The city's schools service runs robotics lessons and buys its class sets by tender. Pupils build on a bare two-wheel differential drive robot chassis, adding their own controller, cells and sensors.

1. Supply 300 chassis a year.
2. Carry 0.5 kg on top. Standing on a level floor, it must not tip with that load's centre up to 50 mm fore or aft and 30 mm sideways of the middle of the mounting surface.
3. With the load centred, reach 0.2 m/s on the level and up a 1 in 10 ramp.
4. Cross 2 mm mat edges forwards and backwards. Keep both driven wheels on floors that are uneven by 1 mm. Leave no marks on varnish.
5. Fit a 200 by 200 mm storage tray, turn on the spot within a 320 mm circle, and weigh no more than 400 g empty.
6. Offer a flat mounting surface of at least 140 by 80 mm, with 20 or more holes for M3 or 4-40 screws, and two seats in front for sensors 18 mm square.
7. Work from our existing controllers. They give 6 V at up to 2.5 A, and on/off signals or 50 Hz pulses of 1 to 2 ms, on three-pin headers of 2.54 mm pitch. They hold no motor drivers.
8. Survive a hand pressing on the middle of the mounting surface with 100 N.
9. Use is indoors and dry, with ordinary floor dust. No edge may cut a child's hand.
10. Our technician must be able to replace a drive, a wheel or a rear support singly, with hand tools.
11. We expect a small job shop with milling, turning, sheet metal, wire work, welding and 3D printing, and with outside suppliers for plating, moulding, castings, fasteners, motors and hobby parts.

## Design

**What the floor and the pupils ask**

I take 335 g for the chassis, so the laden robot weighs 0.835 kg, or 8.2 N. Positions are measured from the drive axle.

- Ramp: 0.8 N of slope plus about 0.4 N of rolling drag makes 1.2 N. On two wheels of 38 mm radius that is 0.023 N m each.
- Grip: with the load centred, about 5.4 N rests on the driven wheels when the tail supports trail. At an assumed friction of 0.6 they can push 3.2 N.
- Hand: 100 N on the middle of the deck is the worst load on the structure.

**Choices that shape the chassis**

| Choice | Option | Outcome at the brief's limits |
|---|---|---|
| Drive | Continuous-rotation hobby servos | Chosen: motor, gearing and driver in one case, run straight from the controller's pulses |
| | Brushed gearmotors | Enough torque, but each chassis then needs a driver board |
| | 42 mm steppers | Typically 200 g or more each, so a pair uses up the whole 400 g |
| Tail | Two swivelling 32 mm balls | Chosen |
| | One such ball on the centre line | Tips with the load at its rear corner and the ball swung forward: the common centre is 18 mm aside, and the support reaches only 12 mm to that side |
| | Fixed 12.7 mm ball units | A 2 mm edge needs 3.5 N of push; the wheels then grip with 2.9 N |
| Body | One folded sheet | Chosen: one part holds both shafts in line |
| | Plates, brackets and spacers | More joints, each able to put the shafts out of line |
| | Moulding | Needs a mould for only 300 a year |

**Wheels hung on servo shafts**

Each servo gives 70 rpm unloaded at 6 V, 0.47 N m stalled and 0.16 N m lasting. The ramp takes 0.023 N m, a seventh of the lasting torque. At stall a tread would push 0.47 / 0.038 = 12 N, so the tyres slip first.

Speed sets the wheel. A 50 mm wheel would give 0.18 m/s, which is too slow. A 76 mm wheel gives 0.28 m/s unloaded and about 0.26 m/s on the ramp, if speed falls evenly with torque.

The wheel's nylon hub has a socket for the 25-tooth spline, and an M3 × 20 screw draws it onto the shaft with 4 mm of thread. There is no outer bearing. Under the hand one wheel takes up to 50 N, when only the opposite ball bears, 11.9 mm beyond the servo's boss. That puts 50 × 11.9 / 13.1 = 45 MPa into the shaft where it is tapped, against about 120 MPa or more at yield for free-cutting brass. The servo's own bearings and the nylon socket remain to be tested.

**A tail that follows both ways**

Each ball trails its swivel by 15.5 mm, so it swings round when the robot reverses. The swivels stand 98.5 mm behind the axle and 55 mm to each side. The ball's farthest point is then 112.8 + 31.5 = 144.3 mm from the turning centre.

Reversing is the harder case at a mat edge, because the balls then stand only 83 mm behind the axle and carry 3.9 N. A 2 mm edge needs 2.2 N of push, and the wheels grip with 2.6 N.

On an uneven floor one of the two balls would hang clear. Each rod therefore has 1.5 mm of end play to drop by: a 5 mm collar and a 15 mm sleeve sit in a 21.5 mm gap between two ears. The collar bears up against the upper ear, and the sleeve keeps the rod from dropping further when the robot is lifted.

With the balls swung forward, the hand puts 100 × 45.5 / 83 = 55 N on the tail. Shared, that bends a 2.5 mm rod at 27.4 × 24 / 1.53 = about 430 MPa at the top of its leg, 24 mm aside from the ball's middle. If one ball takes it all, the stress is 860 MPa. Mild steel wire would stay bent; hard-drawn spring wire, at roughly 1,400 MPa tensile or more, yields at about three quarters of that, 1,050 MPa. The inside of the 5 mm bend sees about a fifth more than the straight wire, which uses up the margin when one ball bears alone. That case needs a press on a sample, and a stronger grade of wire if the rod stays bent.

The collar's set screw stands in a flat ground into the rod. The flat's shoulders fix the ride height without adjustment and back up the screw's friction.

**One sheet for deck, walls and ears**

The body is 1.5 mm aluminium 5052-H32. Under the hand, a deck strip as wide as its 89 mm span, less the 6 mm lead slot, sees 2,225 / 31 = 72 MPa, against at least 160 MPa at yield. The upper ear, with all 55 N on it, sees 55 × 8.25 / 3.94 = about 115 MPa.

The deck top lies at 85.5 mm, 9.5 mm above the tyres, so a wide board can overhang them. The keel of the walls clears the floor by 21.5 mm. Behind the drives their lower edge rises to 51 mm, and the casters turn fully beneath it.

All bends share a 1.5 mm inside radius. The ears are folded first and the walls last. Tumbling breaks the laser-cut edges.

**How each piece is made**

| Piece | Material | Process |
|---|---|---|
| Body | aluminium 5052-H32 | laser, clinch nuts, press brake |
| Caster rods, right and left | spring steel, coppered | wire cut, chamfered, bent three times, ground, plated, baked |
| Slot edging | nylon | 3D printed, filed to a light press fit |
| Servos with leads | glass-filled nylon case, brass output | bought |
| Wheels | nylon hub, foam tyre | bought |
| Balls, 32 mm | polypropylene | bought hollow and drilled |
| Collars | nickel-plated brass | bought, tapped M3 |
| Sleeves, ball spacers | nylon | bought |
| Screws and clinch nuts | steel, stainless steel | bought |

**Leads up through the deck**

Each three-core lead loops inside the nose and rises through a 6 by 29 mm slot. On a bare metal edge the lead would chafe, and a chafed lead can short the cells, so a nylon edging lines the slot. It is 1 mm thick, which leaves 6 − 2 = 4 mm for the plug. Its lip lies under the deck, so the top stays flat. The 7.8 by 2.7 mm plug passes it ready crimped. Both servos stalled draw 2 A.

**Putting it together and taking it apart**

1. Clinch the eight nuts into the walls, then fold these. Press the edging into the lead slot from below, with epoxy on its lip.
2. Pass each plug through its window and up through the slot. Seat the servo from outside and drive its four screws.
3. Fit the wheel and its centre screw.
4. Put spacer, ball and outer collar on the rod.
5. Hold sleeve and collar between the ears, feed the rod up through them, and run the set screw into the flat from outboard.

A wheel comes off with one screw and a caster with one set screw. The servo's screws lie behind the wheel, so that comes off first.

**Check against the brief**

- 300 a year: met, with no special tooling.
- 0.5 kg without tipping, standing level: met. At the front limit the common centre is still about 9 mm behind the axle. At the rear limit it is 69 mm behind, with the balls at 83 mm or more; sideways it moves 18 mm, and the supports reach at least 39 mm.
- 0.2 m/s: met by working, 0.26 m/s on the ramp.
- 2 mm edges: to be tested, since the grip is assumed.
- 1 mm unevenness: met with the load centred, as the common centre then lies within the triangle of both wheels and either ball. Missed with the load at its rear limit, or at a side limit with the balls swung forward or outward, where one wheel can lift. Question to the buyer: must both wheels stay down with such loads too? That takes another tail, perhaps with a rocking beam and the balls farther back, to be worked out against tipping.
- No marks on varnish: to be tested.
- Tray: met, 180 mm long and 173 mm wide with both balls swung out.
- Turning circle: met, 289 mm.
- Mass: met at 335 g, an estimate to be confirmed by weighing.
- Mounting: met, 159 by 89 mm flat with 22 holes. The front seats are 23 by 20.5 mm.
- Controller: met, 2 A of 2.5 A.
- 100 N: deck, shafts and, with both balls bearing, rods hold by working; a rod whose ball bears alone, the upper ears under a tilted collar, the balls, the servos' lugs and bearings, and the hub sockets are to be tested.
- Floor dust: to be tested, as the swivels and ball axles have no seals.
- Safe edges: to be tested. The rods' chamfered tops end 5.5 mm below the deck: 12 mm longer, they would stand 6.5 mm above it and could stab a hand. They still end 1 mm above the upper ear when the rod drops.
- Single replacement: met, with a cross-head screwdriver and a 1.5 mm hex key.

**What I accept**

- There are no encoders, so running straight depends on trimming the servos.
- The sensor seats are undrilled and slope at a fixed 52 degrees.
- The hub socket ties replacement servos to the 25-tooth spline.

**Still open**

The model below doesn't have these yet:

- Tail for off-centre loads: release waits for the buyer's answer.
- Nose catch: a load well forward can tip the robot over onto its nose in a hard stop or nose-down on the ramp, as nothing ahead of the wheels is low enough to catch it. A low skid must be added there before release, its height worked out to pass mat edges and the foot of the ramp.

design.py (build123d, millimetres) builds the pieces and their assembly, and ends with product, the parts list, where each made piece names the folder of its shop programs. Its other words: bodies: what moves as one, the first standing still; joins: how the copies of a body hold; joints: a tree, each at 0 in the pose drawn; rolls: how it runs on the floor; cables: drawn only; order: each copy with the way it comes from, and how far; show: about six seconds of the product at work; along: threaded on before the wire is fixed; carries: the load of its use; yearly: how many are made in a year; spec: the ratings, loads, sizes and flows of such a product; drives: what moves each axis; tools: tool points with their payload.

FILE: design.py
"""Two-wheel differential drive chassis: a folded aluminium body, two endless-turning servos with foam wheels, two ball casters.

x points forward, y to the robot's left; the origin is on the floor under the middle of the drive axle.
"""
from math import cos, radians, sin, tan

from build123d import *

# Tyre of the bought foam wheel
TYRE_D = 76
TYRE_W = 18
TYRE_SHOULDER = 2.5
AXLE_Z = TYRE_D / 2
WHEEL_GAP = 14.5  # from the wall to the tyre
TYRE_STRETCH = 0.5  # a side: the foam is stretched over the drum

# Body: sheet and bends
SHEET = 1.5
BEND_R = 1.5  # inside, for all bends
OUTER_R = BEND_R + SHEET
RELIEF = SHEET  # width of slits and bend reliefs
HOLE_D = 3.2  # clears M3 and 4-40
SMALL_HOLE_D = 2.5
CORNER_R = 1
EDGE = 0.3  # broken edges of the small pieces

# Body: deck
DECK_Z = 85.5
WALL_Y = 47.5  # outer face
DECK_FRONT = 34  # where the bends begin
DECK_REAR = -125
DECK_Y = WALL_Y - OUTER_R
FOLD_Z = DECK_Z - OUTER_R  # where walls and flanges become flat
DECK_HOLES = [(-107, 30.5), (-93.5, 25), (-91, 14.5), (-87, 37.5), (-43, 25), (-29.5, 14.5), (-28, 31), (-15, 30.5), (-13.5, 36), (22.5, 36), (28, 31)]  # mirrored pairs
SLOT_W = 6
LEAD_SLOT_X, LEAD_SLOT_L = -19.5, 29
EDGING_T, EDGING_LIP = 1, 2  # of the lead slot's lining: thickness, and reach under the deck
EDGING_PRESS = 0.025  # a side: the lining is larger than the slot
SIDE_SLOT_X, SIDE_SLOT_Y, SIDE_SLOT_L = 5, 38.5, 22
OVAL_L = 14
OVAL_INSET = 4.6

# Body: end flanges and sensor tabs
FLANGE_W = 38
FLANGE_BOTTOM = 62.5  # the rear flange takes the front one's depth and small holes
TOP_ROW_Z = 79.3  # of the holes and slots next under the bends
FLANGE_SLOT_L = 18
FLANGE_HOLE_Y = 15.5  # on one side only
FLANGE_HOLES_Z = (78, 72)
TAB_INNER = FLANGE_W / 2 + RELIEF
TAB_OUTER = 43.5
TAB_L = 20.5
TAB_ANGLE = 52

# Body: side walls, as (x, z) or (x, z, corner radius)
KEEL_Z = 21.5
WAIST_Z = 51
WAIST_X = -78.5  # the edge falls from here to the keel at 45 degrees
NOSE = [(DECK_FRONT, FOLD_Z - RELIEF), (36.5, FOLD_Z - RELIEF, CORNER_R), (45, 65.5, 12), (20.5, KEEL_Z, 20)]
BELLY = [(WAIST_X + WAIST_Z - KEEL_Z, KEEL_Z, 20), (WAIST_X, WAIST_Z, 20)]
TAIL = [(-124, WAIST_Z, 8), (-133, 66.5, 15), (-126.5, FOLD_Z - RELIEF / 2)]
WALL_HOLES = [(33.5, 77.5), (24, 39), (-3, TOP_ROW_Z), (-88.5, TOP_ROW_Z)]
WALL_SMALL_HOLES = [(-33.5, 76), (-65.5, 76), (-123.5, TOP_ROW_Z)]
WALL_SLOTS = [(29.5, 56.5, -28), (-118.5, 59, 28)]  # middle and slant
WALL_SLOT_L = 12

# Body: caster ears
SWIVEL_X, SWIVEL_Y = -98.5, 55
EAR_W = 10.5
EAR_TIP_Y = 59
EAR_L = EAR_TIP_Y - WALL_Y - BEND_R  # flat length
EAR_CORNER_R = 1.5
EARS_Z = (54.5, 77.5)
EAR_WINDOW_Z = 63.5  # lower edge of the opening that the upper ear is folded out of; it passes the die

# Standard-size hobby servo; z = 0 is the underside of its lugs
SERVO_L, SERVO_W = 40.4, 20
SERVO_NOSE = 10.1  # from the shaft to the nearer end
SERVO_MID = SERVO_NOSE - SERVO_L / 2
SERVO_DOWN, SERVO_UP = 26.7, 8
SERVO_COVER_H, SERVO_COVER_W, SERVO_COVER_L = 2, 11, 26
SERVO_BOSS_D, SERVO_BOSS_TOP = 13, 11.6
SERVO_SEAMS = (-3.5, -23)
SERVO_SEAM = 0.25
SERVO_SCREW_INSET, SERVO_SCREW_HEAD, SERVO_SCREW_SUNK, SERVO_SCREW_CROSS = 2.6, 3.4, 1.5, (2, 0.5, 1)
LUG_SPAN, LUG_T, LUG_HOLE, LUG_MOUTH = 54.5, 2.5, 4.4, 2.4
LUG_PITCH = (49.5, 10)
LUG_HOLES = [(SERVO_MID + i * LUG_PITCH[0] / 2, j * LUG_PITCH[1] / 2) for i in (-1, 1) for j in (-1, 1)]
GUSSET_T, GUSSET_H = 1.2, 3
GROMMET_L, GROMMET_W, GROMMET_H = 1, 4.8, 3.4
GROMMET_Z = -22.7
WINDOW_PLAY = 0.5
NOTCH_D = 5.6  # half round, in the wall: it passes the grommet with the lead bent down beside it
SPLINE_D, SPLINE_ROOT, SPLINE_TEETH = 5.9, 5.3, 25  # standard 25T servo spline, tapped M3
SPLINE_TOP = 15.4
SHAFT_FOOT = 9.6
SHAFT_THREAD = 4.8
M3, M3_PITCH, M3_CLEAR = 3, 0.5, 3.4

# Hub of the bought foam wheel; z = 0 is the tyre's inner face
HUB_D = 36
HUB_WALL = 1.6
HUB_PLAY = 0.15  # a side, round the spigot
NECK_D, NECK_L = 10, 2.4  # it holds the socket for the standard 25T servo spline
SPLINE_SEAT = SPLINE_TOP - WHEEL_GAP  # the socket's floor, which the centre screw draws onto the shaft's end
SPLINE_PLAY = 0.04
DRUM_D, TUBE_D = 28, 6.6
RIB_T, RIB_TOP = 1, 11
LEAD_IN = 0.4
ROOT_R = 0.4  # inside corners of the mouldings
FACE_BACK = 15.4
DRUM_TOP = FACE_BACK - 0.3  # the face seats on the centre tube alone
SPIGOT_L, SPIGOT_T = 3, 1.3
RIM_W, RIM_H, RIM_R = 1.7, 0.3, 0.8
DISH_D, DISH_EDGE, DISH_DEPTH = 29, 0.6, 2.5  # depths at the dish's edge and at the centre boss
CENTRE_D = 13
GROOVE_D, GROOVE_DEPTH = (8, 10), 1.2
RING_TOP = TYRE_W - 0.7
SCREW_WELL_D, SCREW_SEAT = 6, TYRE_W - 1.1  # the centre screw takes 4 mm of the shaft's thread
SPOKES, SPOKE_W, SPOKE_DRAFT = 5, 5, 10
SPOKE_ANGLE = 85

# Caster
ROD_D = 2.5
ROD_BORE = 2.8  # in ears and ball
ROD_BEND_R = 2 * ROD_D  # on the centre line, the least for spring wire
ROD_TOP = 80  # below the deck, so that it can't stab a hand, yet above the upper ear when the rod drops
ROD_POINT = 0.5  # chamfer that leads the rod through ears, sleeve and collar
CRANK_Z = 47  # the crank falls away from here, so that 2.5 of straight wire stays under the lower ear
KNEE_X, KNEE_Z = -8.5, 37  # where the crank turns down into the leg
TRAIL = 15.5
SWIVEL_ANGLE = 4
BALL_D = 32
BALL_Z = BALL_D / 2
BALL_WALL = 1.8
BALL_SEAM = (0.6, 0.2)  # wide and deep
BALL_POLE = 15.9  # from the middle to the mouth of the bore
BALL_PLAY = 0.15  # at each pole
BALL_SPACER = (2.7, 5, 3)  # nylon, for M2.5: bore, outside, length; it keeps the ball off the bend
SPACER_SEAT = 0.8  # so far the spacer runs onto the bend before its bore bears
AXLE_Y = BALL_POLE + BALL_PLAY + BALL_SPACER[2] - SPACER_SEAT + ROD_BEND_R
COLLAR_D, COLLAR_L, COLLAR_BORE = 7, 5, 2.6  # model wheel collar for 2.5 mm wire, tapped M3
BORE_EDGE = 0.2
SET_SCREW_L, SET_SCREW_SOCKET = 3, (1.5, 1.2)  # ISO 4026 M3; the socket across flats, and deep
FLAT_L, FLAT_DEPTH = M3, 0.4  # ground into the rod: the set screw's point stands between its shoulders, which set the height and carry the tail
SLEEVE = (3.2, COLLAR_D, 15)
COLLAR_Z = EARS_Z[1] - SHEET - COLLAR_L / 2
COLLAR_Y = -(BALL_POLE + BALL_PLAY + COLLAR_L / 2)
ROD_PATH = [(0, 0, ROD_TOP), (0, 0, CRANK_Z), (KNEE_X, AXLE_Y, KNEE_Z), (-TRAIL, AXLE_Y, BALL_Z), (-TRAIL, COLLAR_Y - COLLAR_L / 2 - ROD_POINT, BALL_Z)]

# Fasteners
LUG_SCREW_L, CENTRE_SCREW_L = 8, 20
PAN_M3, M3_POINT = (5.6, 2.4), 0.35  # ISO 7045: the head's diameter and height; the tip's chamfer
WASHER, SPRING_WASHER = (7, 0.5), (6.2, 0.8)  # captive on the lug screw: outside, thickness
SPRING_WASHER_SPLIT = 0.25
LUG_SCREW_REACH = LUG_SCREW_L - WASHER[1] - SPRING_WASHER[1]  # beyond its washers
CLINCH_BODY, CLINCH_SHANK = (5.6, 1.4), (4.25, 0.6)  # diameter, height; the compact M3 type needs 3.7 from its centre to an edge, and has 4 at the lead's notch

# Servo leads and their three-way plugs of 2.54 mm pitch
WIRE_D = 1.3
PLUG_L, PLUG_W, PLUG_T, PLUG_PITCH = 14, 7.8, 2.7, 2.54
PLUG_KEY = 0.7
PLUG_PIN_HOLE, PLUG_WIRE_HOLE, PLUG_WINDOW = (1, 1, 6), (1.7, 1.7, 2), (1.4, 0.8, 3)

FROM_FLOOR = (Align.CENTER, Align.CENTER, Align.MIN)


def outline(corners):
    """A face through corners (u, v) or (u, v, radius)."""
    with BuildSketch(mode=Mode.PRIVATE) as shape:
        with BuildLine():
            Polyline(*[c[:2] for c in corners], close=True)
        make_face()
        for u, v, radius in (c for c in corners if len(c) == 3):
            fillet(shape.vertices().sort_by_distance((u, v, 0))[0], radius)
    face = shape.sketch.face()
    return face if face.normal_at().Z > 0 else -face


def half_section(corners):
    """The face through corners (r, z), to revolve about Z."""
    return Plane.XZ * outline(corners)


# ---------------------------------------------------------------- body

def deck_sketch():
    """The flat of the deck, in x and y."""
    with BuildSketch() as deck:
        with Locations(((DECK_FRONT + DECK_REAR) / 2, 0)):
            Rectangle(DECK_FRONT - DECK_REAR, 2 * DECK_Y)
        with Locations(*[(x, side * (FLANGE_W + RELIEF) / 2) for x in (DECK_FRONT, DECK_REAR) for side in (-1, 1)]):
            Circle(RELIEF / 2, mode=Mode.SUBTRACT)
        with Locations(*[(x, side * y) for x, y in DECK_HOLES for side in (-1, 1)]):
            Circle(HOLE_D / 2, mode=Mode.SUBTRACT)
        with Locations((LEAD_SLOT_X, 0)):
            RectangleRounded(SLOT_W, LEAD_SLOT_L, CORNER_R, mode=Mode.SUBTRACT)
        with Locations((SIDE_SLOT_X, -SIDE_SLOT_Y), (SIDE_SLOT_X, SIDE_SLOT_Y)):
            RectangleRounded(SIDE_SLOT_L, SLOT_W, CORNER_R, mode=Mode.SUBTRACT)
        with Locations((DECK_FRONT - OVAL_INSET, 0), (DECK_REAR + OVAL_INSET, 0)):
            SlotOverall(OVAL_L, SLOT_W, rotation=90, mode=Mode.SUBTRACT)
    return deck.sketch


def wall_sketch():
    """The flat of a side wall, in x and z."""
    with BuildSketch() as wall:
        add(outline([(DECK_FRONT, FOLD_Z), *NOSE, *BELLY, *TAIL, (DECK_REAR, FOLD_Z - RELIEF / 2), (DECK_REAR, FOLD_Z)]))
        with Locations(*WALL_HOLES):
            Circle(HOLE_D / 2, mode=Mode.SUBTRACT)
        with Locations(*WALL_SMALL_HOLES):
            Circle(SMALL_HOLE_D / 2, mode=Mode.SUBTRACT)
        with Locations(*[Location((x, z), slant) for x, z, slant in WALL_SLOTS]):
            SlotOverall(WALL_SLOT_L, HOLE_D, mode=Mode.SUBTRACT)
        with Locations((SERVO_MID, AXLE_Z)):  # window for a standard servo
            RectangleRounded(SERVO_L + WINDOW_PLAY, SERVO_W + WINDOW_PLAY, CORNER_R, mode=Mode.SUBTRACT)
        with Locations((SERVO_NOSE, AXLE_Z)):  # notch for the lead
            Circle(NOTCH_D / 2, mode=Mode.SUBTRACT)
        with Locations(*[(x, AXLE_Z + z) for x, z in LUG_HOLES]):  # for the clinch nuts
            Circle(CLINCH_SHANK[0] / 2, mode=Mode.SUBTRACT)
        for ear_z, bottom in zip(EARS_Z, (WAIST_Z - RELIEF, EAR_WINDOW_Z)):  # room for each ear, with its reliefs
            root = ear_z + BEND_R
            with Locations((SWIVEL_X, (root + bottom) / 2)):
                Rectangle(EAR_W + 2 * RELIEF, root - bottom, mode=Mode.SUBTRACT)
            with Locations(*[(SWIVEL_X + side * (EAR_W + RELIEF) / 2, root) for side in (-1, 1)]):
                Circle(RELIEF / 2, mode=Mode.SUBTRACT)
    return wall.sketch


def leaf(width, length, radius):
    """The flat beyond a bend: u along the bend about its middle, v away from it."""
    return outline([(-width / 2, 0), (width / 2, 0), (width / 2, length, radius), (-width / 2, length, radius)])


def flange_sketch():
    with BuildSketch() as flange:
        add(leaf(FLANGE_W, FOLD_Z - FLANGE_BOTTOM, CORNER_R))
        with Locations((0, FOLD_Z - TOP_ROW_Z)):
            SlotOverall(FLANGE_SLOT_L, HOLE_D, mode=Mode.SUBTRACT)
        with Locations(*[(-FLANGE_HOLE_Y, FOLD_Z - z) for z in FLANGE_HOLES_Z]):
            Circle(SMALL_HOLE_D / 2, mode=Mode.SUBTRACT)
    return flange.sketch


def tab_sketch():
    with BuildSketch() as tab:
        add(leaf(TAB_OUTER - TAB_INNER, TAB_L, CORNER_R))
    return tab.sketch


def ear_sketch():
    with BuildSketch() as ear:
        add(leaf(EAR_W, EAR_L, EAR_CORNER_R))
        with Locations((0, SWIVEL_Y - WALL_Y - BEND_R)):
            Circle(ROD_BORE / 2, mode=Mode.SUBTRACT)
    return ear.sketch


def folded(width, angle, flat):
    """A bend and the flat beyond it. It leaves along +Y from the X axis, where its outer face lies on z = 0, and turns down."""
    hinge = Axis((0, 0, -OUTER_R), (-1, 0, 0))
    with BuildPart() as fold:
        add(extrude(flat, amount=SHEET, dir=(0, 0, -1), mode=Mode.PRIVATE).rotate(hinge, angle))
        with BuildSketch(Plane.XZ) as section:
            Rectangle(width, SHEET, align=(Align.CENTER, Align.MAX))
        revolve(section.sketch, hinge, angle)
    return fold.part


def make_body():
    flange, tab, ear = folded(FLANGE_W, 90, flange_sketch()), folded(TAB_OUTER - TAB_INNER, TAB_ANGLE, tab_sketch()), folded(EAR_W, 90, ear_sketch())
    deck, wall = deck_sketch(), wall_sketch()
    with BuildPart() as side:
        with BuildSketch(Plane.XZ.offset(WALL_Y)):
            add(wall)
        extrude(amount=-SHEET)
        with BuildSketch(Plane.XY.offset(FOLD_Z)) as section:
            with Locations(((DECK_FRONT + DECK_REAR) / 2, SHEET / 2 - WALL_Y)):
                Rectangle(DECK_FRONT - DECK_REAR, SHEET)
        revolve(section.sketch, Axis((0, -DECK_Y, FOLD_Z), (-1, 0, 0)), 90)
        with Locations(*[Location((SWIVEL_X, SHEET - WALL_Y, z + BEND_R), (-90, 0, 0)) for z in EARS_Z]):
            add(ear)
        with Locations(Location((DECK_FRONT, -(TAB_INNER + TAB_OUTER) / 2, DECK_Z), -90)):
            add(tab)
    with BuildPart() as body:
        with BuildSketch(Plane.XY.offset(DECK_Z)):
            add(deck)
        extrude(amount=-SHEET)
        add(side.part)
        mirror(side.part, Plane.XZ)
        with Locations(Location((DECK_FRONT, 0, DECK_Z), -90), Location((DECK_REAR, 0, DECK_Z), 90)):
            add(flange)
    return body.part


def make_slot_edging():
    """Lines the lead slot, with its lip under the deck; z = 0 is the deck's top."""
    with BuildPart() as edging:
        with BuildSketch():
            RectangleRounded(SLOT_W + 2 * EDGING_PRESS, LEAD_SLOT_L + 2 * EDGING_PRESS, CORNER_R + EDGING_PRESS)
        extrude(amount=-SHEET)
        with BuildSketch(Plane.XY.offset(-SHEET)):
            RectangleRounded(SLOT_W + 2 * EDGING_LIP, LEAD_SLOT_L + 2 * EDGING_LIP, CORNER_R)
        extrude(amount=-EDGING_T)
        with BuildSketch():
            RectangleRounded(SLOT_W - 2 * EDGING_T, LEAD_SLOT_L - 2 * EDGING_T, CORNER_R)
        extrude(amount=-SHEET - EDGING_T, mode=Mode.SUBTRACT)
        faces = edging.faces().sort_by(Axis.Z)
        fillet([edge for end in (faces[0], faces[-1]) for edge in end.inner_wires()[0].edges()], EDGING_T / 2)  # where the leads rub
    return edging.part


# ---------------------------------------------------------------- drive

def spline(play=0):
    step = 180 / SPLINE_TEETH
    radii = [(SPLINE_D, SPLINE_ROOT)[k % 2] / 2 + play for k in range(2 * SPLINE_TEETH)]
    return outline([(r * cos(radians(k * step)), r * sin(radians(k * step))) for k, r in enumerate(radii)])


def make_servo_case():
    """Gear cover with lugs, middle case and bottom cover, drawn together by four screws."""
    with BuildPart() as case:
        with BuildSketch(Plane.XY.offset(-SERVO_DOWN)):
            with Locations((SERVO_MID, 0)):
                RectangleRounded(SERVO_L, SERVO_W, CORNER_R)
        extrude(amount=SERVO_DOWN + SERVO_UP)
        chamfer(case.edges().group_by(Axis.Z)[0] + case.edges().group_by(Axis.Z)[-1], EDGE)
        with BuildSketch(*[Plane.XY.offset(z) for z in SERVO_SEAMS]):
            with Locations((SERVO_MID, 0)):
                Rectangle(SERVO_L + 1, SERVO_W + 1)
                RectangleRounded(SERVO_L - 2 * SERVO_SEAM, SERVO_W - 2 * SERVO_SEAM, CORNER_R, mode=Mode.SUBTRACT)
        extrude(amount=SERVO_SEAM, mode=Mode.SUBTRACT)
        with BuildSketch():  # lugs with open holes
            with Locations((SERVO_MID, 0)):
                RectangleRounded(LUG_SPAN, SERVO_W, CORNER_R)
            with Locations(*LUG_HOLES):
                Circle(LUG_HOLE / 2, mode=Mode.SUBTRACT)
            with Locations((SERVO_MID, 0)):
                with GridLocations(LUG_SPAN, LUG_PITCH[1], 2, 2):
                    Rectangle(LUG_SPAN - LUG_PITCH[0], LUG_MOUTH, mode=Mode.SUBTRACT)
        extrude(amount=LUG_T)
        with BuildSketch(Plane.XZ):  # gussets
            add(outline([(SERVO_MID + x / 2, LUG_T + z) for x, z in ((-LUG_SPAN, 0), (LUG_SPAN, 0), (SERVO_L, GUSSET_H), (-SERVO_L, GUSSET_H))]))
        extrude(amount=GUSSET_T / 2, both=True)
        with BuildSketch(Plane.XY.offset(SERVO_UP)):  # raised cover over the gear train
            RectangleRounded(SERVO_COVER_L, SERVO_COVER_W, CORNER_R, align=(Align.MAX, Align.CENTER))
        extrude(amount=SERVO_COVER_H)
        with Locations((0, 0, SERVO_UP)):  # seat of the output's bearing
            Cylinder(SERVO_BOSS_D / 2, SERVO_BOSS_TOP - SERVO_UP, align=FROM_FLOOR)
        with Locations((0, 0, SHAFT_FOOT)):
            Cylinder(SPLINE_D / 2 + SPLINE_PLAY, SERVO_BOSS_TOP, align=FROM_FLOOR, mode=Mode.SUBTRACT)
        with BuildSketch(Plane.YZ.offset(SERVO_NOSE - SERVO_SEAM)):  # the lead's grommet
            with Locations((0, GROMMET_Z)):
                RectangleRounded(GROMMET_W, GROMMET_H, CORNER_R)
        extrude(amount=GROMMET_L + SERVO_SEAM)
        with Locations((SERVO_MID, 0, -SERVO_DOWN)):  # sunk heads of the case screws
            with GridLocations(SERVO_L - 2 * SERVO_SCREW_INSET, SERVO_W - 2 * SERVO_SCREW_INSET, 2, 2):
                Cylinder(SERVO_SCREW_HEAD / 2 + EDGE, SERVO_SCREW_SUNK, align=FROM_FLOOR, mode=Mode.SUBTRACT)
                Cylinder(SERVO_SCREW_HEAD / 2, SERVO_SCREW_SUNK, align=FROM_FLOOR)
                for turn in (0, 90):
                    Box(*SERVO_SCREW_CROSS, rotation=(0, 0, turn), align=FROM_FLOOR, mode=Mode.SUBTRACT)
    return case.part


def make_servo_output():
    teeth = spline()
    with BuildPart() as output:
        with Locations((0, 0, SHAFT_FOOT)):
            Cylinder(SPLINE_D / 2, SERVO_BOSS_TOP - SHAFT_FOOT, align=FROM_FLOOR)
        with BuildSketch(Plane.XY.offset(SERVO_BOSS_TOP)):
            add(teeth)
        extrude(amount=SPLINE_TOP - SERVO_BOSS_TOP)
        with Locations((0, 0, SPLINE_TOP)):
            Hole(M3 / 2, SHAFT_THREAD)
    return output.part


def make_servo_plug():
    """The wires enter at z = 0."""
    with BuildPart() as plug:
        Box(PLUG_W, PLUG_T, PLUG_L, align=FROM_FLOOR)
        chamfer(plug.edges().filter_by(Axis.Z).group_by(Axis.Y)[-1], PLUG_KEY)
        with GridLocations(PLUG_PITCH, 0, 3, 1):
            Box(*PLUG_WIRE_HOLE, align=FROM_FLOOR, mode=Mode.SUBTRACT)
            with Locations((0, 0, PLUG_L - PLUG_PIN_HOLE[2])):
                Box(*PLUG_PIN_HOLE, align=FROM_FLOOR, mode=Mode.SUBTRACT)
            with Locations((0, -PLUG_T / 2, PLUG_L / 2)):  # windows of the contacts' latches
                Box(*PLUG_WINDOW, mode=Mode.SUBTRACT)
    return plug.part


def make_hub_drum():
    """The inner half of the hub: its neck sits on the servo's spline, and its barrel carries the tyre."""
    teeth, bore = spline(SPLINE_PLAY), DRUM_D / 2 - HUB_WALL
    with BuildPart() as drum:
        # neck, flange, barrel and centre tube
        revolve(half_section([(0, -NECK_L), (NECK_D / 2, -NECK_L, ROOT_R), (NECK_D / 2, 0, ROOT_R), (HUB_D / 2, 0, ROOT_R), (HUB_D / 2, HUB_WALL), (DRUM_D / 2, HUB_WALL),
                              (DRUM_D / 2, DRUM_TOP), (bore, DRUM_TOP), (bore, HUB_WALL, ROOT_R), (NECK_D / 2, HUB_WALL), (TUBE_D / 2, 2 * HUB_WALL),
                              (TUBE_D / 2, FACE_BACK), (0, FACE_BACK)]), Axis.Z)
        with BuildSketch(Plane.XY.offset(HUB_WALL)):  # ribs from the tube to the barrel
            with PolarLocations(DRUM_D / 4, SPOKES):
                Rectangle(bore, RIB_T)
        extrude(amount=RIB_TOP - HUB_WALL)
        with BuildSketch(Plane.XY.offset(-NECK_L)):
            add(teeth)
        extrude(amount=NECK_L + SPLINE_SEAT, mode=Mode.SUBTRACT)
        with Locations((0, 0, -NECK_L)):  # lead-in of the spline
            Cone(SPLINE_D / 2 + EDGE, SPLINE_ROOT / 2 - EDGE, (SPLINE_D - SPLINE_ROOT) / 2 + 2 * EDGE, align=FROM_FLOOR, mode=Mode.SUBTRACT)
        Hole(M3_CLEAR / 2, FACE_BACK)
    return drum.part


def make_hub_face():
    """The outer half of the hub: a dished disc with five spokes, whose spigot enters the drum."""
    rim, land, dish, boss, well = HUB_D / 2 - RIM_W, TYRE_W - RIM_H, TYRE_W - DISH_DEPTH, CENTRE_D / 2, GROOVE_D[1] / 2
    spigot, foot = DRUM_D / 2 - HUB_WALL - HUB_PLAY, FACE_BACK - SPIGOT_L
    inside = spigot - SPIGOT_T
    rise = (inside - boss) * (DISH_DEPTH - DISH_EDGE) / (DISH_D / 2 - boss)  # of the dish, out to the spigot
    front = [(0, land), (boss, land), (boss + DISH_DEPTH * tan(radians(SPOKE_DRAFT)), dish, ROOT_R), (DISH_D / 2, TYRE_W - DISH_EDGE), (DISH_D / 2 + RIM_H, land),
             (rim, land), (rim + RIM_H, TYRE_W), (HUB_D / 2, TYRE_W, RIM_R)]
    back = [(HUB_D / 2, FACE_BACK), (spigot, FACE_BACK, EDGE), (spigot, foot + LEAD_IN), (spigot - LEAD_IN, foot), (inside, foot),
            (inside, dish + rise - HUB_WALL, ROOT_R), (boss, dish - HUB_WALL), (well, dish - HUB_WALL), (well - EDGE, FACE_BACK, ROOT_R), (0, FACE_BACK)]
    with BuildPart() as spoke:
        with BuildSketch(Plane.YZ.offset(well + EDGE)):
            with Locations((0, dish)):
                Trapezoid(SPOKE_W, land - dish, 90 - SPOKE_DRAFT, align=(Align.CENTER, Align.MIN))
        extrude(amount=DISH_D / 2 - well)
    with BuildPart() as face:
        revolve(half_section(front + back), Axis.Z)
        with PolarLocations(0, SPOKES):
            add(spoke.part)
        # the ring round the screw, and the groove round that
        revolve(half_section([(0, land), (0, RING_TOP), (GROOVE_D[0] / 2, RING_TOP), (GROOVE_D[0] / 2 + EDGE / 2, TYRE_W - GROOVE_DEPTH),
                              (well - EDGE, TYRE_W - GROOVE_DEPTH), (well, land)]), Axis.Z, mode=Mode.SUBTRACT)
        with Locations((0, 0, TYRE_W)):
            CounterBoreHole(M3_CLEAR / 2, SCREW_WELL_D / 2, TYRE_W - SCREW_SEAT, TYRE_W)
    return face.part


def make_tyre():
    seat, bore = HUB_D / 2, DRUM_D / 2 - TYRE_STRETCH
    with BuildPart() as tyre:
        Cylinder(TYRE_D / 2, TYRE_W, align=FROM_FLOOR)
        fillet(tyre.edges().filter_by(GeomType.CIRCLE), TYRE_SHOULDER)
        # bore for the drum, between the recesses of the two flanges
        revolve(half_section([(0, 0), (seat, 0), (seat, HUB_WALL), (bore, HUB_WALL), (bore, FACE_BACK), (seat, FACE_BACK), (seat, TYRE_W), (0, TYRE_W)]), Axis.Z, mode=Mode.SUBTRACT)
    return tyre.part


# ---------------------------------------------------------------- caster

def make_right_caster_rod():
    with BuildPart() as rod:
        with BuildLine() as path:
            FilletPolyline(*ROD_PATH, radius=ROD_BEND_R)
        with BuildSketch(Plane.XY.offset(ROD_TOP)):
            Circle(ROD_D / 2)
        sweep(path=path.wire())
        chamfer([edge for end in rod.faces().filter_by(GeomType.PLANE) for edge in end.edges()], ROD_POINT)
        with BuildSketch(Plane.XZ.offset(ROD_D / 2)):  # flat for the swivel collar's set screw
            with Locations((0, COLLAR_Z)):
                Rectangle(ROD_D, FLAT_L)
        extrude(amount=-FLAT_DEPTH, mode=Mode.SUBTRACT)
    return rod.part


def make_left_caster_rod():
    right = make_right_caster_rod()  # of the other hand, so that both legs lie inboard
    with BuildPart() as rod:
        mirror(right, Plane.XZ)
    return rod.part


def make_ball():
    """A stock hollow ball, drilled square to its seam."""
    with BuildPart() as ball:
        Sphere(BALL_D / 2)
        Sphere(BALL_D / 2 - BALL_WALL, mode=Mode.SUBTRACT)
        with Locations(Pos(0, 0, BALL_POLE), Rot(180, 0, 0) * Pos(0, 0, BALL_POLE)):
            CounterSinkHole(ROD_BORE / 2, ROD_BORE / 2 + EDGE, BALL_POLE, 90)
            Cylinder(BALL_D / 4, BALL_WALL, align=FROM_FLOOR, mode=Mode.SUBTRACT)
        with BuildSketch(Plane.XZ):  # seam
            with Locations((BALL_D / 2, 0)):
                Rectangle(2 * BALL_SEAM[1], BALL_SEAM[0])
        revolve(axis=Axis.Z, mode=Mode.SUBTRACT)
    return ball.part


def make_collar():
    with BuildPart() as collar:
        Cylinder(COLLAR_D / 2, COLLAR_L)
        chamfer(collar.edges().filter_by(GeomType.CIRCLE), EDGE)
        Hole(COLLAR_BORE / 2)
        chamfer(collar.edges().filter_by(GeomType.CIRCLE).group_by(SortBy.RADIUS)[0], BORE_EDGE)
        with BuildSketch(Plane.YZ):
            Circle(M3 / 2)
        extrude(amount=COLLAR_D / 2, mode=Mode.SUBTRACT)
    return collar.part


def spacer(bore, outside, length):
    with BuildPart() as tube:
        Cylinder(outside / 2, length, align=FROM_FLOOR)
        chamfer(tube.edges().filter_by(GeomType.CIRCLE), BORE_EDGE)
        Hole(bore / 2)
    return tube.part


def make_sleeve():
    return spacer(*SLEEVE)


def make_ball_spacer():
    return spacer(*BALL_SPACER)


# ---------------------------------------------------------------- standard parts

def pan_screw(length):
    head_d, head_h = PAN_M3
    with BuildPart() as screw:
        revolve(half_section([(0, -length), (M3 / 2 - M3_POINT, -length), (M3 / 2, M3_POINT - length), (M3 / 2, 0), (head_d / 2, 0), (head_d / 2, head_h, 0.55 * head_h), (0, head_h)]), Axis.Z)
        with Locations((0, 0, head_h)):  # cross recess
            Box(M3, M3 / 4, head_h, mode=Mode.SUBTRACT)
            Box(M3 / 4, M3, head_h, mode=Mode.SUBTRACT)
    return screw.part


def make_lug_screw():
    """A pan head screw with its captive washers; z = 0 is the face of the flat one."""
    bare = pan_screw(LUG_SCREW_L)
    with BuildPart() as screw:
        with Locations((0, 0, WASHER[1])):
            Cylinder(SPRING_WASHER[0] / 2, SPRING_WASHER[1], align=FROM_FLOOR)
        with Locations(Location((SPRING_WASHER[0] / 2, 0, WASHER[1] + SPRING_WASHER[1] / 2), (30, 0, 0))):  # the spring washer's split
            Box(SPRING_WASHER[0] / 2, SPRING_WASHER_SPLIT, 4 * SPRING_WASHER[1], mode=Mode.SUBTRACT)
        Cylinder(WASHER[0] / 2, WASHER[1], align=FROM_FLOOR)
        with Locations((0, 0, WASHER[1] + SPRING_WASHER[1])):
            add(bare)
    return screw.part


def make_centre_screw():
    return pan_screw(CENTRE_SCREW_L)


def make_set_screw():
    with BuildPart() as screw:
        Cylinder(M3 / 2, SET_SCREW_L, align=(Align.CENTER, Align.CENTER, Align.MAX))
        chamfer(screw.edges().sort_by(Axis.Z)[0], M3_POINT)
        with BuildSketch():
            RegularPolygon(SET_SCREW_SOCKET[0] / 2, 6, major_radius=False)
        extrude(amount=-SET_SCREW_SOCKET[1], mode=Mode.SUBTRACT)
    return screw.part


def make_clinch_nut():
    with BuildPart() as nut:
        Cylinder(CLINCH_BODY[0] / 2, CLINCH_BODY[1], align=FROM_FLOOR)
        Cylinder(CLINCH_SHANK[0] / 2, CLINCH_SHANK[1], align=(Align.CENTER, Align.CENTER, Align.MAX))
        Hole(M3 / 2)
    return nut.part


# ---------------------------------------------------------------- places; copy 1 is on the right, copy 2 on the left

SIDES = {"right": -1, "left": 1}
FLIP = Rot(180, 0, 0)
DECK_MIDDLE = [(DECK_FRONT + DECK_REAR) / 2, 0, DECK_Z]
SERVOS = [Location((0, side * WALL_Y, AXLE_Z), (-90 * side, 0, 0)) for side in SIDES.values()]
WHEELS = [servo * Pos(0, 0, WHEEL_GAP) for servo in SERVOS]
LUGS = [servo * Pos(x, y) for servo in SERVOS for x, y in LUG_HOLES]
SWIVELS = [Location((SWIVEL_X, -SWIVEL_Y, 0), SWIVEL_ANGLE), Location((SWIVEL_X, SWIVEL_Y, 0))]
BALLS = [swivel * Location((-TRAIL, 0, BALL_Z), (-90 * side, 0, 0)) for swivel, side in zip(SWIVELS, SIDES.values())]  # z points outboard
COLLARS = [*[swivel * Location((0, 0, COLLAR_Z), 90 * side) for swivel, side in zip(SWIVELS, SIDES.values())], *[ball * Location((0, 0, -COLLAR_Y), 180) for ball in BALLS]]
SET_SCREWS = [collar * Location((ROD_D / 2 - sunk + SET_SCREW_L, 0, 0), (0, 90, 0)) for collar, sunk in zip(COLLARS, (FLAT_DEPTH, FLAT_DEPTH, 0, 0))]

# The middle wire of each flat lead, from the grommet round a slack loop in the nose and up through the deck to the plug:
# point, direction, and the way across the lead from yellow to black.
GROMMET_AT = (SERVO_NOSE + GROMMET_L, WALL_Y + GROMMET_Z, AXLE_Z)
LEADS = [
    [((GROMMET_AT[0], -GROMMET_AT[1], AXLE_Z), (1, 0, 0), (0, 0, -1)), ((23, -24, 42), (4, 0, 3), (1, 3, -2)), ((31, -23, 57), (0, 0, 1), (0, 1, 0)),
     ((18, -17, 73), (-10, 3, 2), (0, 1, 0)), ((-6, -12, 76), (-5, 0, 1), (0, 1, 0)), ((-19.5, -11, 84.5), (-1, 0, 3), (0, 1, 0)),
     ((-29.5, -11.5, 101), (-6, 1, 7), (0, 1, 0)), ((-42, -8, 116.5), (-10, 6, 5), (0, 2, -1))],
    [(GROMMET_AT, (1, 0, 0), (0, 0, 1)), ((24, 27, 43.5), (5, 0, 3), (0, 0, 1)), ((30, 27, 55), (0, 0, 1), (-1, 0, 0)),
     ((18, 20, 73), (-10, -3, 2), (0, 1, -1)), ((-6, 11, 76), (-5, -1, 1), (0, 1, 0)), ((-19.5, 10.5, 84.5), (-1, 0, 3), (0, 1, 0)),
     ((-35, 11, 98.5), (-8, 1, 6), (0, 1, 0)), ((-58, 10, 108), (-11, 7, 3), (0, 2, -1))],
]


def station(point, way, across):
    """The place of a point of a lead: z along the lead, x across it."""
    way = Vector(way).normalized()
    return Location(Plane(point, Vector(across) - way * way.dot(Vector(across)), way))


def wire(lead, core):
    """One core (-1 yellow, 0 red, 1 black), which spreads to the plug's pitch at its end."""
    spots = [station(*row) * Pos(core * WIRE_D, 0, 0) for row in lead[:-1]] + [station(*lead[-1]) * Pos(core * PLUG_PITCH, 0, PLUG_WIRE_HOLE[2] / 2)]
    return [["frame", list(spot.position), list(spot.z_axis.direction)] for spot in spots]


if __name__ == "__main__":
    case, output, plug = make_servo_case(), make_servo_output(), make_servo_plug()
    drum, face, tyre = make_hub_drum(), make_hub_face(), make_tyre()
    ball, collar, sleeve, ball_spacer, set_screw = make_ball(), make_collar(), make_sleeve(), make_ball_spacer(), make_set_screw()
    lug_screw, clinch_nut, centre_screw = make_lug_screw(), make_clinch_nut(), make_centre_screw()
    assembly = Compound(children=[
        Location() * make_body(),  # Body-1
        Pos(LEAD_SLOT_X, 0, DECK_Z) * make_slot_edging(),  # Slot edging-1
        *[place * case for place in SERVOS],  # Servo case
        *[place * output for place in SERVOS],  # Servo output
        *[station(*lead[-1]) * plug for lead in LEADS],  # Servo plug
        *[place * Pos(0, 0, -SHEET) * FLIP * clinch_nut for place in LUGS],  # Clinch nut
        *[place * Pos(0, 0, LUG_T) * lug_screw for place in LUGS],  # Lug screw
        *[place * drum for place in WHEELS],  # Hub drum
        *[place * tyre for place in WHEELS],  # Tyre
        *[place * Rot(0, 0, SPOKE_ANGLE) * face for place in WHEELS],  # Hub face
        *[place * Pos(0, 0, SCREW_SEAT) * centre_screw for place in WHEELS],  # Centre screw, thread lock
        SWIVELS[0] * make_right_caster_rod(),  # Right caster rod-1
        SWIVELS[1] * make_left_caster_rod(),  # Left caster rod-1
        *[place * Pos(0, 0, EARS_Z[0]) * sleeve for place in SWIVELS],  # Sleeve
        *[place * collar for place in COLLARS],  # Collar
        *[place * set_screw for place in SET_SCREWS],  # Set screw, thread lock
        *[place * Pos(0, 0, -BALL_POLE - BALL_PLAY) * FLIP * ball_spacer for place in BALLS],  # Ball spacer
        *[place * ball for place in BALLS],  # Ball
    ])


# ---------------------------------------------------------------- product

def copies(piece, first, count=1):
    return [f"{piece}-{first + k}" for k in range(count)]


def pointing(place, way=(0, 0, 1)):
    """A direction of that place, in the product's frame."""
    return list((place * Pos(*way)).position - place.position)


SERVO = "hobby servo standard 44 g, turns on and on, 0.47 N m and 70 rpm at 6 V, 1 A stalled"
WHEEL = f"foam servo wheel {TYRE_D} x {TYRE_W}, nylon hub with a socket for the {SPLINE_TEETH}-tooth spline"
SPACER = "round spacer, bore {}, outside {}, length {}, nylon"
# Each sleeve lies free on its lower ear and each ball spacer on its axle; they count with the frame and the rod
bodies, joints, joins, order = {"frame": ["Body-1"]}, [], [], [{"put": ["Body-1"]}]
for n, (name, side) in enumerate(SIDES.items(), 1):  # the nuts are clinched into the walls before these are folded
    nuts = copies("Clinch nut", 4 * n - 3, 4)
    joins += [[nut, "Body-1", "press"] for nut in nuts]
    order += [{"put": nuts, "from": [0, -side, 0], "travel": 10}]
joins += [["Slot edging-1", "Body-1", "press"]]  # with epoxy on its lip
order += [{"put": ["Slot edging-1"], "from": [0, 0, -1], "travel": 10}]
for n, (name, side) in enumerate(SIDES.items(), 1):
    outboard, ball = [0, side, 0], BALLS[n - 1]
    rod, wheel = f"{name.title()} caster rod-1", [f"{piece}-{n}" for piece in ("Hub drum", "Tyre", "Hub face")]
    bodies[f"{name} wheel"] = [f"Servo output-{n}", *wheel, f"Centre screw, thread lock-{n}"]
    bodies[f"{name} caster"] = [rod, f"Collar-{n}", f"Set screw, thread lock-{n}", f"Collar-{n + 2}", f"Set screw, thread lock-{n + 2}", f"Ball spacer-{n}"]
    bodies[f"{name} ball"] = [f"Ball-{n}"]
    joints += [
        {"name": f"{name} drive", "type": "hinge", "on": "frame", "moves": f"{name} wheel", "at": [0, side * (WALL_Y + SERVO_BOSS_TOP), AXLE_Z], "axis": [0, 1, 0]},
        {"name": f"{name} swivel", "type": "hinge", "on": "frame", "moves": f"{name} caster", "at": [SWIVEL_X, side * SWIVEL_Y, COLLAR_Z], "axis": [0, 0, 1]},
        {"name": f"{name} ball axle", "type": "hinge", "on": f"{name} caster", "moves": f"{name} ball", "at": list(ball.position), "axis": pointing(ball, (0, 0, side))},
    ]
    order += [
        {"put": [f"Servo case-{n}", f"Servo output-{n}"], "from": outboard, "travel": 40},
        # the plug comes crimped on the lead: it goes through the window ahead of its servo, then up through the deck's slot
        {"put": [f"Servo plug-{n}"], "from": outboard, "travel": 20},
        {"put": copies("Lug screw", 4 * n - 3, 4), "from": outboard, "travel": 25},
        {"put": wheel, "from": outboard, "travel": 30},
        {"put": [f"Centre screw, thread lock-{n}"], "from": outboard, "travel": 35},
        # Each set screw comes started in its collar; its step is where it is run home
        {"group": f"{name} caster", "steps": [
            {"put": [rod]},
            {"put": [f"Ball spacer-{n}"], "from": pointing(ball), "travel": 45},
            {"put": [f"Ball-{n}"], "from": pointing(ball), "travel": 45},
            {"put": [f"Collar-{n + 2}"], "from": pointing(ball), "travel": 15},
            {"put": [f"Set screw, thread lock-{n + 2}"], "from": pointing(SET_SCREWS[n + 1]), "travel": 15}]},
        # Sleeve and collar are equally wide: one gripper holds both in line between the ears while the other feeds the rod up to its flat
        {"put": [f"Sleeve-{n}", f"Collar-{n}"], "from": outboard, "travel": 15},
        {"put": [f"@{name} caster"], "from": [0, 0, -1], "travel": 50},
        {"put": [f"Set screw, thread lock-{n}"], "from": pointing(SET_SCREWS[n - 1]), "travel": 15},  # into the flat; at 0.5 N m its friction alone holds 200 N
    ]

product = {
    "name": "Two-wheel differential drive robot chassis",
    "yearly": 300,
    "pieces": {
        "Body": {"folder": "body", "material": "aluminium 5052-H32", "finish": "aluminium"},
        "Right caster rod": {"folder": "right_caster_rod", "material": "spring steel", "finish": "copper"},
        "Left caster rod": {"folder": "left_caster_rod", "material": "spring steel", "finish": "copper"},
        "Slot edging": {"folder": "slot_edging", "material": "pa6", "finish": "black plastic"},
        "Hub drum": {"bought": WHEEL, "material": "pa6", "finish": "#929297 plastic", "grams": 4.9},
        "Hub face": {"bought": WHEEL, "material": "pa6", "finish": "#929297 plastic", "grams": 2.9},
        "Tyre": {"bought": WHEEL, "material": "foam", "finish": "black foam", "grams": 10.3},
        # The ball is ordered with its bore; its natural PP is milky and translucent
        "Ball": {"bought": f"hollow polypropylene ball {BALL_D} mm, drilled {ROD_BORE} through", "material": "pp", "finish": "#dcd8d4 plastic", "grams": 4.6},
        "Ball spacer": {"bought": SPACER.format(*BALL_SPACER), "material": "pa6", "finish": "white plastic", "grams": 0.048},
        "Sleeve": {"bought": SPACER.format(*SLEEVE), "material": "pa6", "finish": "white plastic", "grams": 0.52},
        "Collar": {"bought": f"wheel collar {COLLAR_BORE} x {COLLAR_D} x {COLLAR_L}, tapped M3, nickel-plated brass", "material": "brass", "finish": "nickel", "grams": 1.3,
                   "threads": [{"male": False, "d": M3, "pitch": M3_PITCH, "from": [COLLAR_D / 2, 0, 0], "to": [COLLAR_BORE / 2, 0, 0]}]},
        "Servo case": {"bought": SERVO, "material": "pa6, glass-filled", "finish": "black plastic", "grams": 42},
        "Servo output": {"bought": SERVO, "material": "brass", "finish": "brass", "grams": 1.2,
                         "threads": [{"male": False, "d": M3, "pitch": M3_PITCH, "from": [0, 0, SPLINE_TOP], "to": [0, 0, SPLINE_TOP - SHAFT_THREAD]}]},
        "Servo plug": {"bought": "three-way servo plug 3 A, 2.54 mm pitch, on the end of its lead", "material": "pa66", "finish": "black plastic", "grams": 0.7},
        "Clinch nut": {"bought": "self-clinching nut M3, compact type for thin sheet and close edges (SMPS)", "material": "stainless steel", "finish": "stainless steel", "grams": 0.23,
                       "threads": [{"male": False, "d": M3, "pitch": M3_PITCH, "from": [0, 0, CLINCH_BODY[1]], "to": [0, 0, -CLINCH_SHANK[1]]}]},
        "Lug screw": {"bought": f"pan head screw M3 x {LUG_SCREW_L} with captive spring lock washer and flat washer (SEMS)", "material": "zinc steel", "finish": "zinc steel", "grams": 1.1,
                      "threads": [{"male": True, "d": M3, "pitch": M3_PITCH, "from": [0, 0, 0], "to": [0, 0, -LUG_SCREW_REACH]}]},
        "Centre screw, thread lock": {"bought": f"ISO7045 M3x{CENTRE_SCREW_L}", "finish": "zinc steel"},
        "Set screw, thread lock": {"bought": f"ISO4026 M3x{SET_SCREW_L}", "finish": "blackened steel"},
    },
    "bodies": bodies,
    "joins": joins,
    "joints": joints,
    # peak is the stall torque at 6 V, rated a third of it, and speed that without load
    "drives": [{"joint": f"{name} drive", "by": [f"Servo case-{n}", f"Servo output-{n}"], "rated": 0.16, "peak": 0.47, "speed": 420} for n, name in enumerate(SIDES, 1)],
    "tools": [{"on": "Body-1", "at": DECK_MIDDLE, "payload_kg": 0.5}],
    "rolls": {"along": [1, 0, 0], "wheels": [["right drive", "Tyre-1"], ["left drive", "Tyre-2"], ["right ball axle", "Ball-1"], ["left ball axle", "Ball-2"]]},
    # One rail: 4.8 to 6 V from the owner's cells, switch, fuse and controller, 1 A for each stalled servo; the chassis is sold without them.
    # Each servo has its own driver board inside and one three-core lead: yellow for the 50 Hz pulses, red plus, black ground.
    # There is no brake, encoder, sensor or stop button; a servo stops when its pulses cease.
    "cables": [{"d": WIRE_D, "finish": f"{colour} plastic", "through": wire(lead, core)} for lead in LEADS for core, colour in ((-1, "yellow"), (0, "red"), (1, "black"))],
    "order": order,
    "show": [
        {"move": {"roll": 300}, "seconds": 2},
        {"move": {"roll": 300 - 3 * TRAIL, "right swivel": 180 - SWIVEL_ANGLE, "left swivel": -180}, "seconds": 1},
        {"move": {"roll": -3 * TRAIL}, "seconds": 2},
        {"move": {"roll": 0, "right swivel": 0, "left swivel": 0}, "seconds": 1},
    ],
    "carries": [{"on": ["Body-1"], "newtons": 5}],
    "spec": {"grams": 335, "volts": 6,
             "loads": [{"on": "Body-1", "newtons": 100, "way": [0, 0, -1], "at": DECK_MIDDLE}]},  # a hand that presses on the deck
}
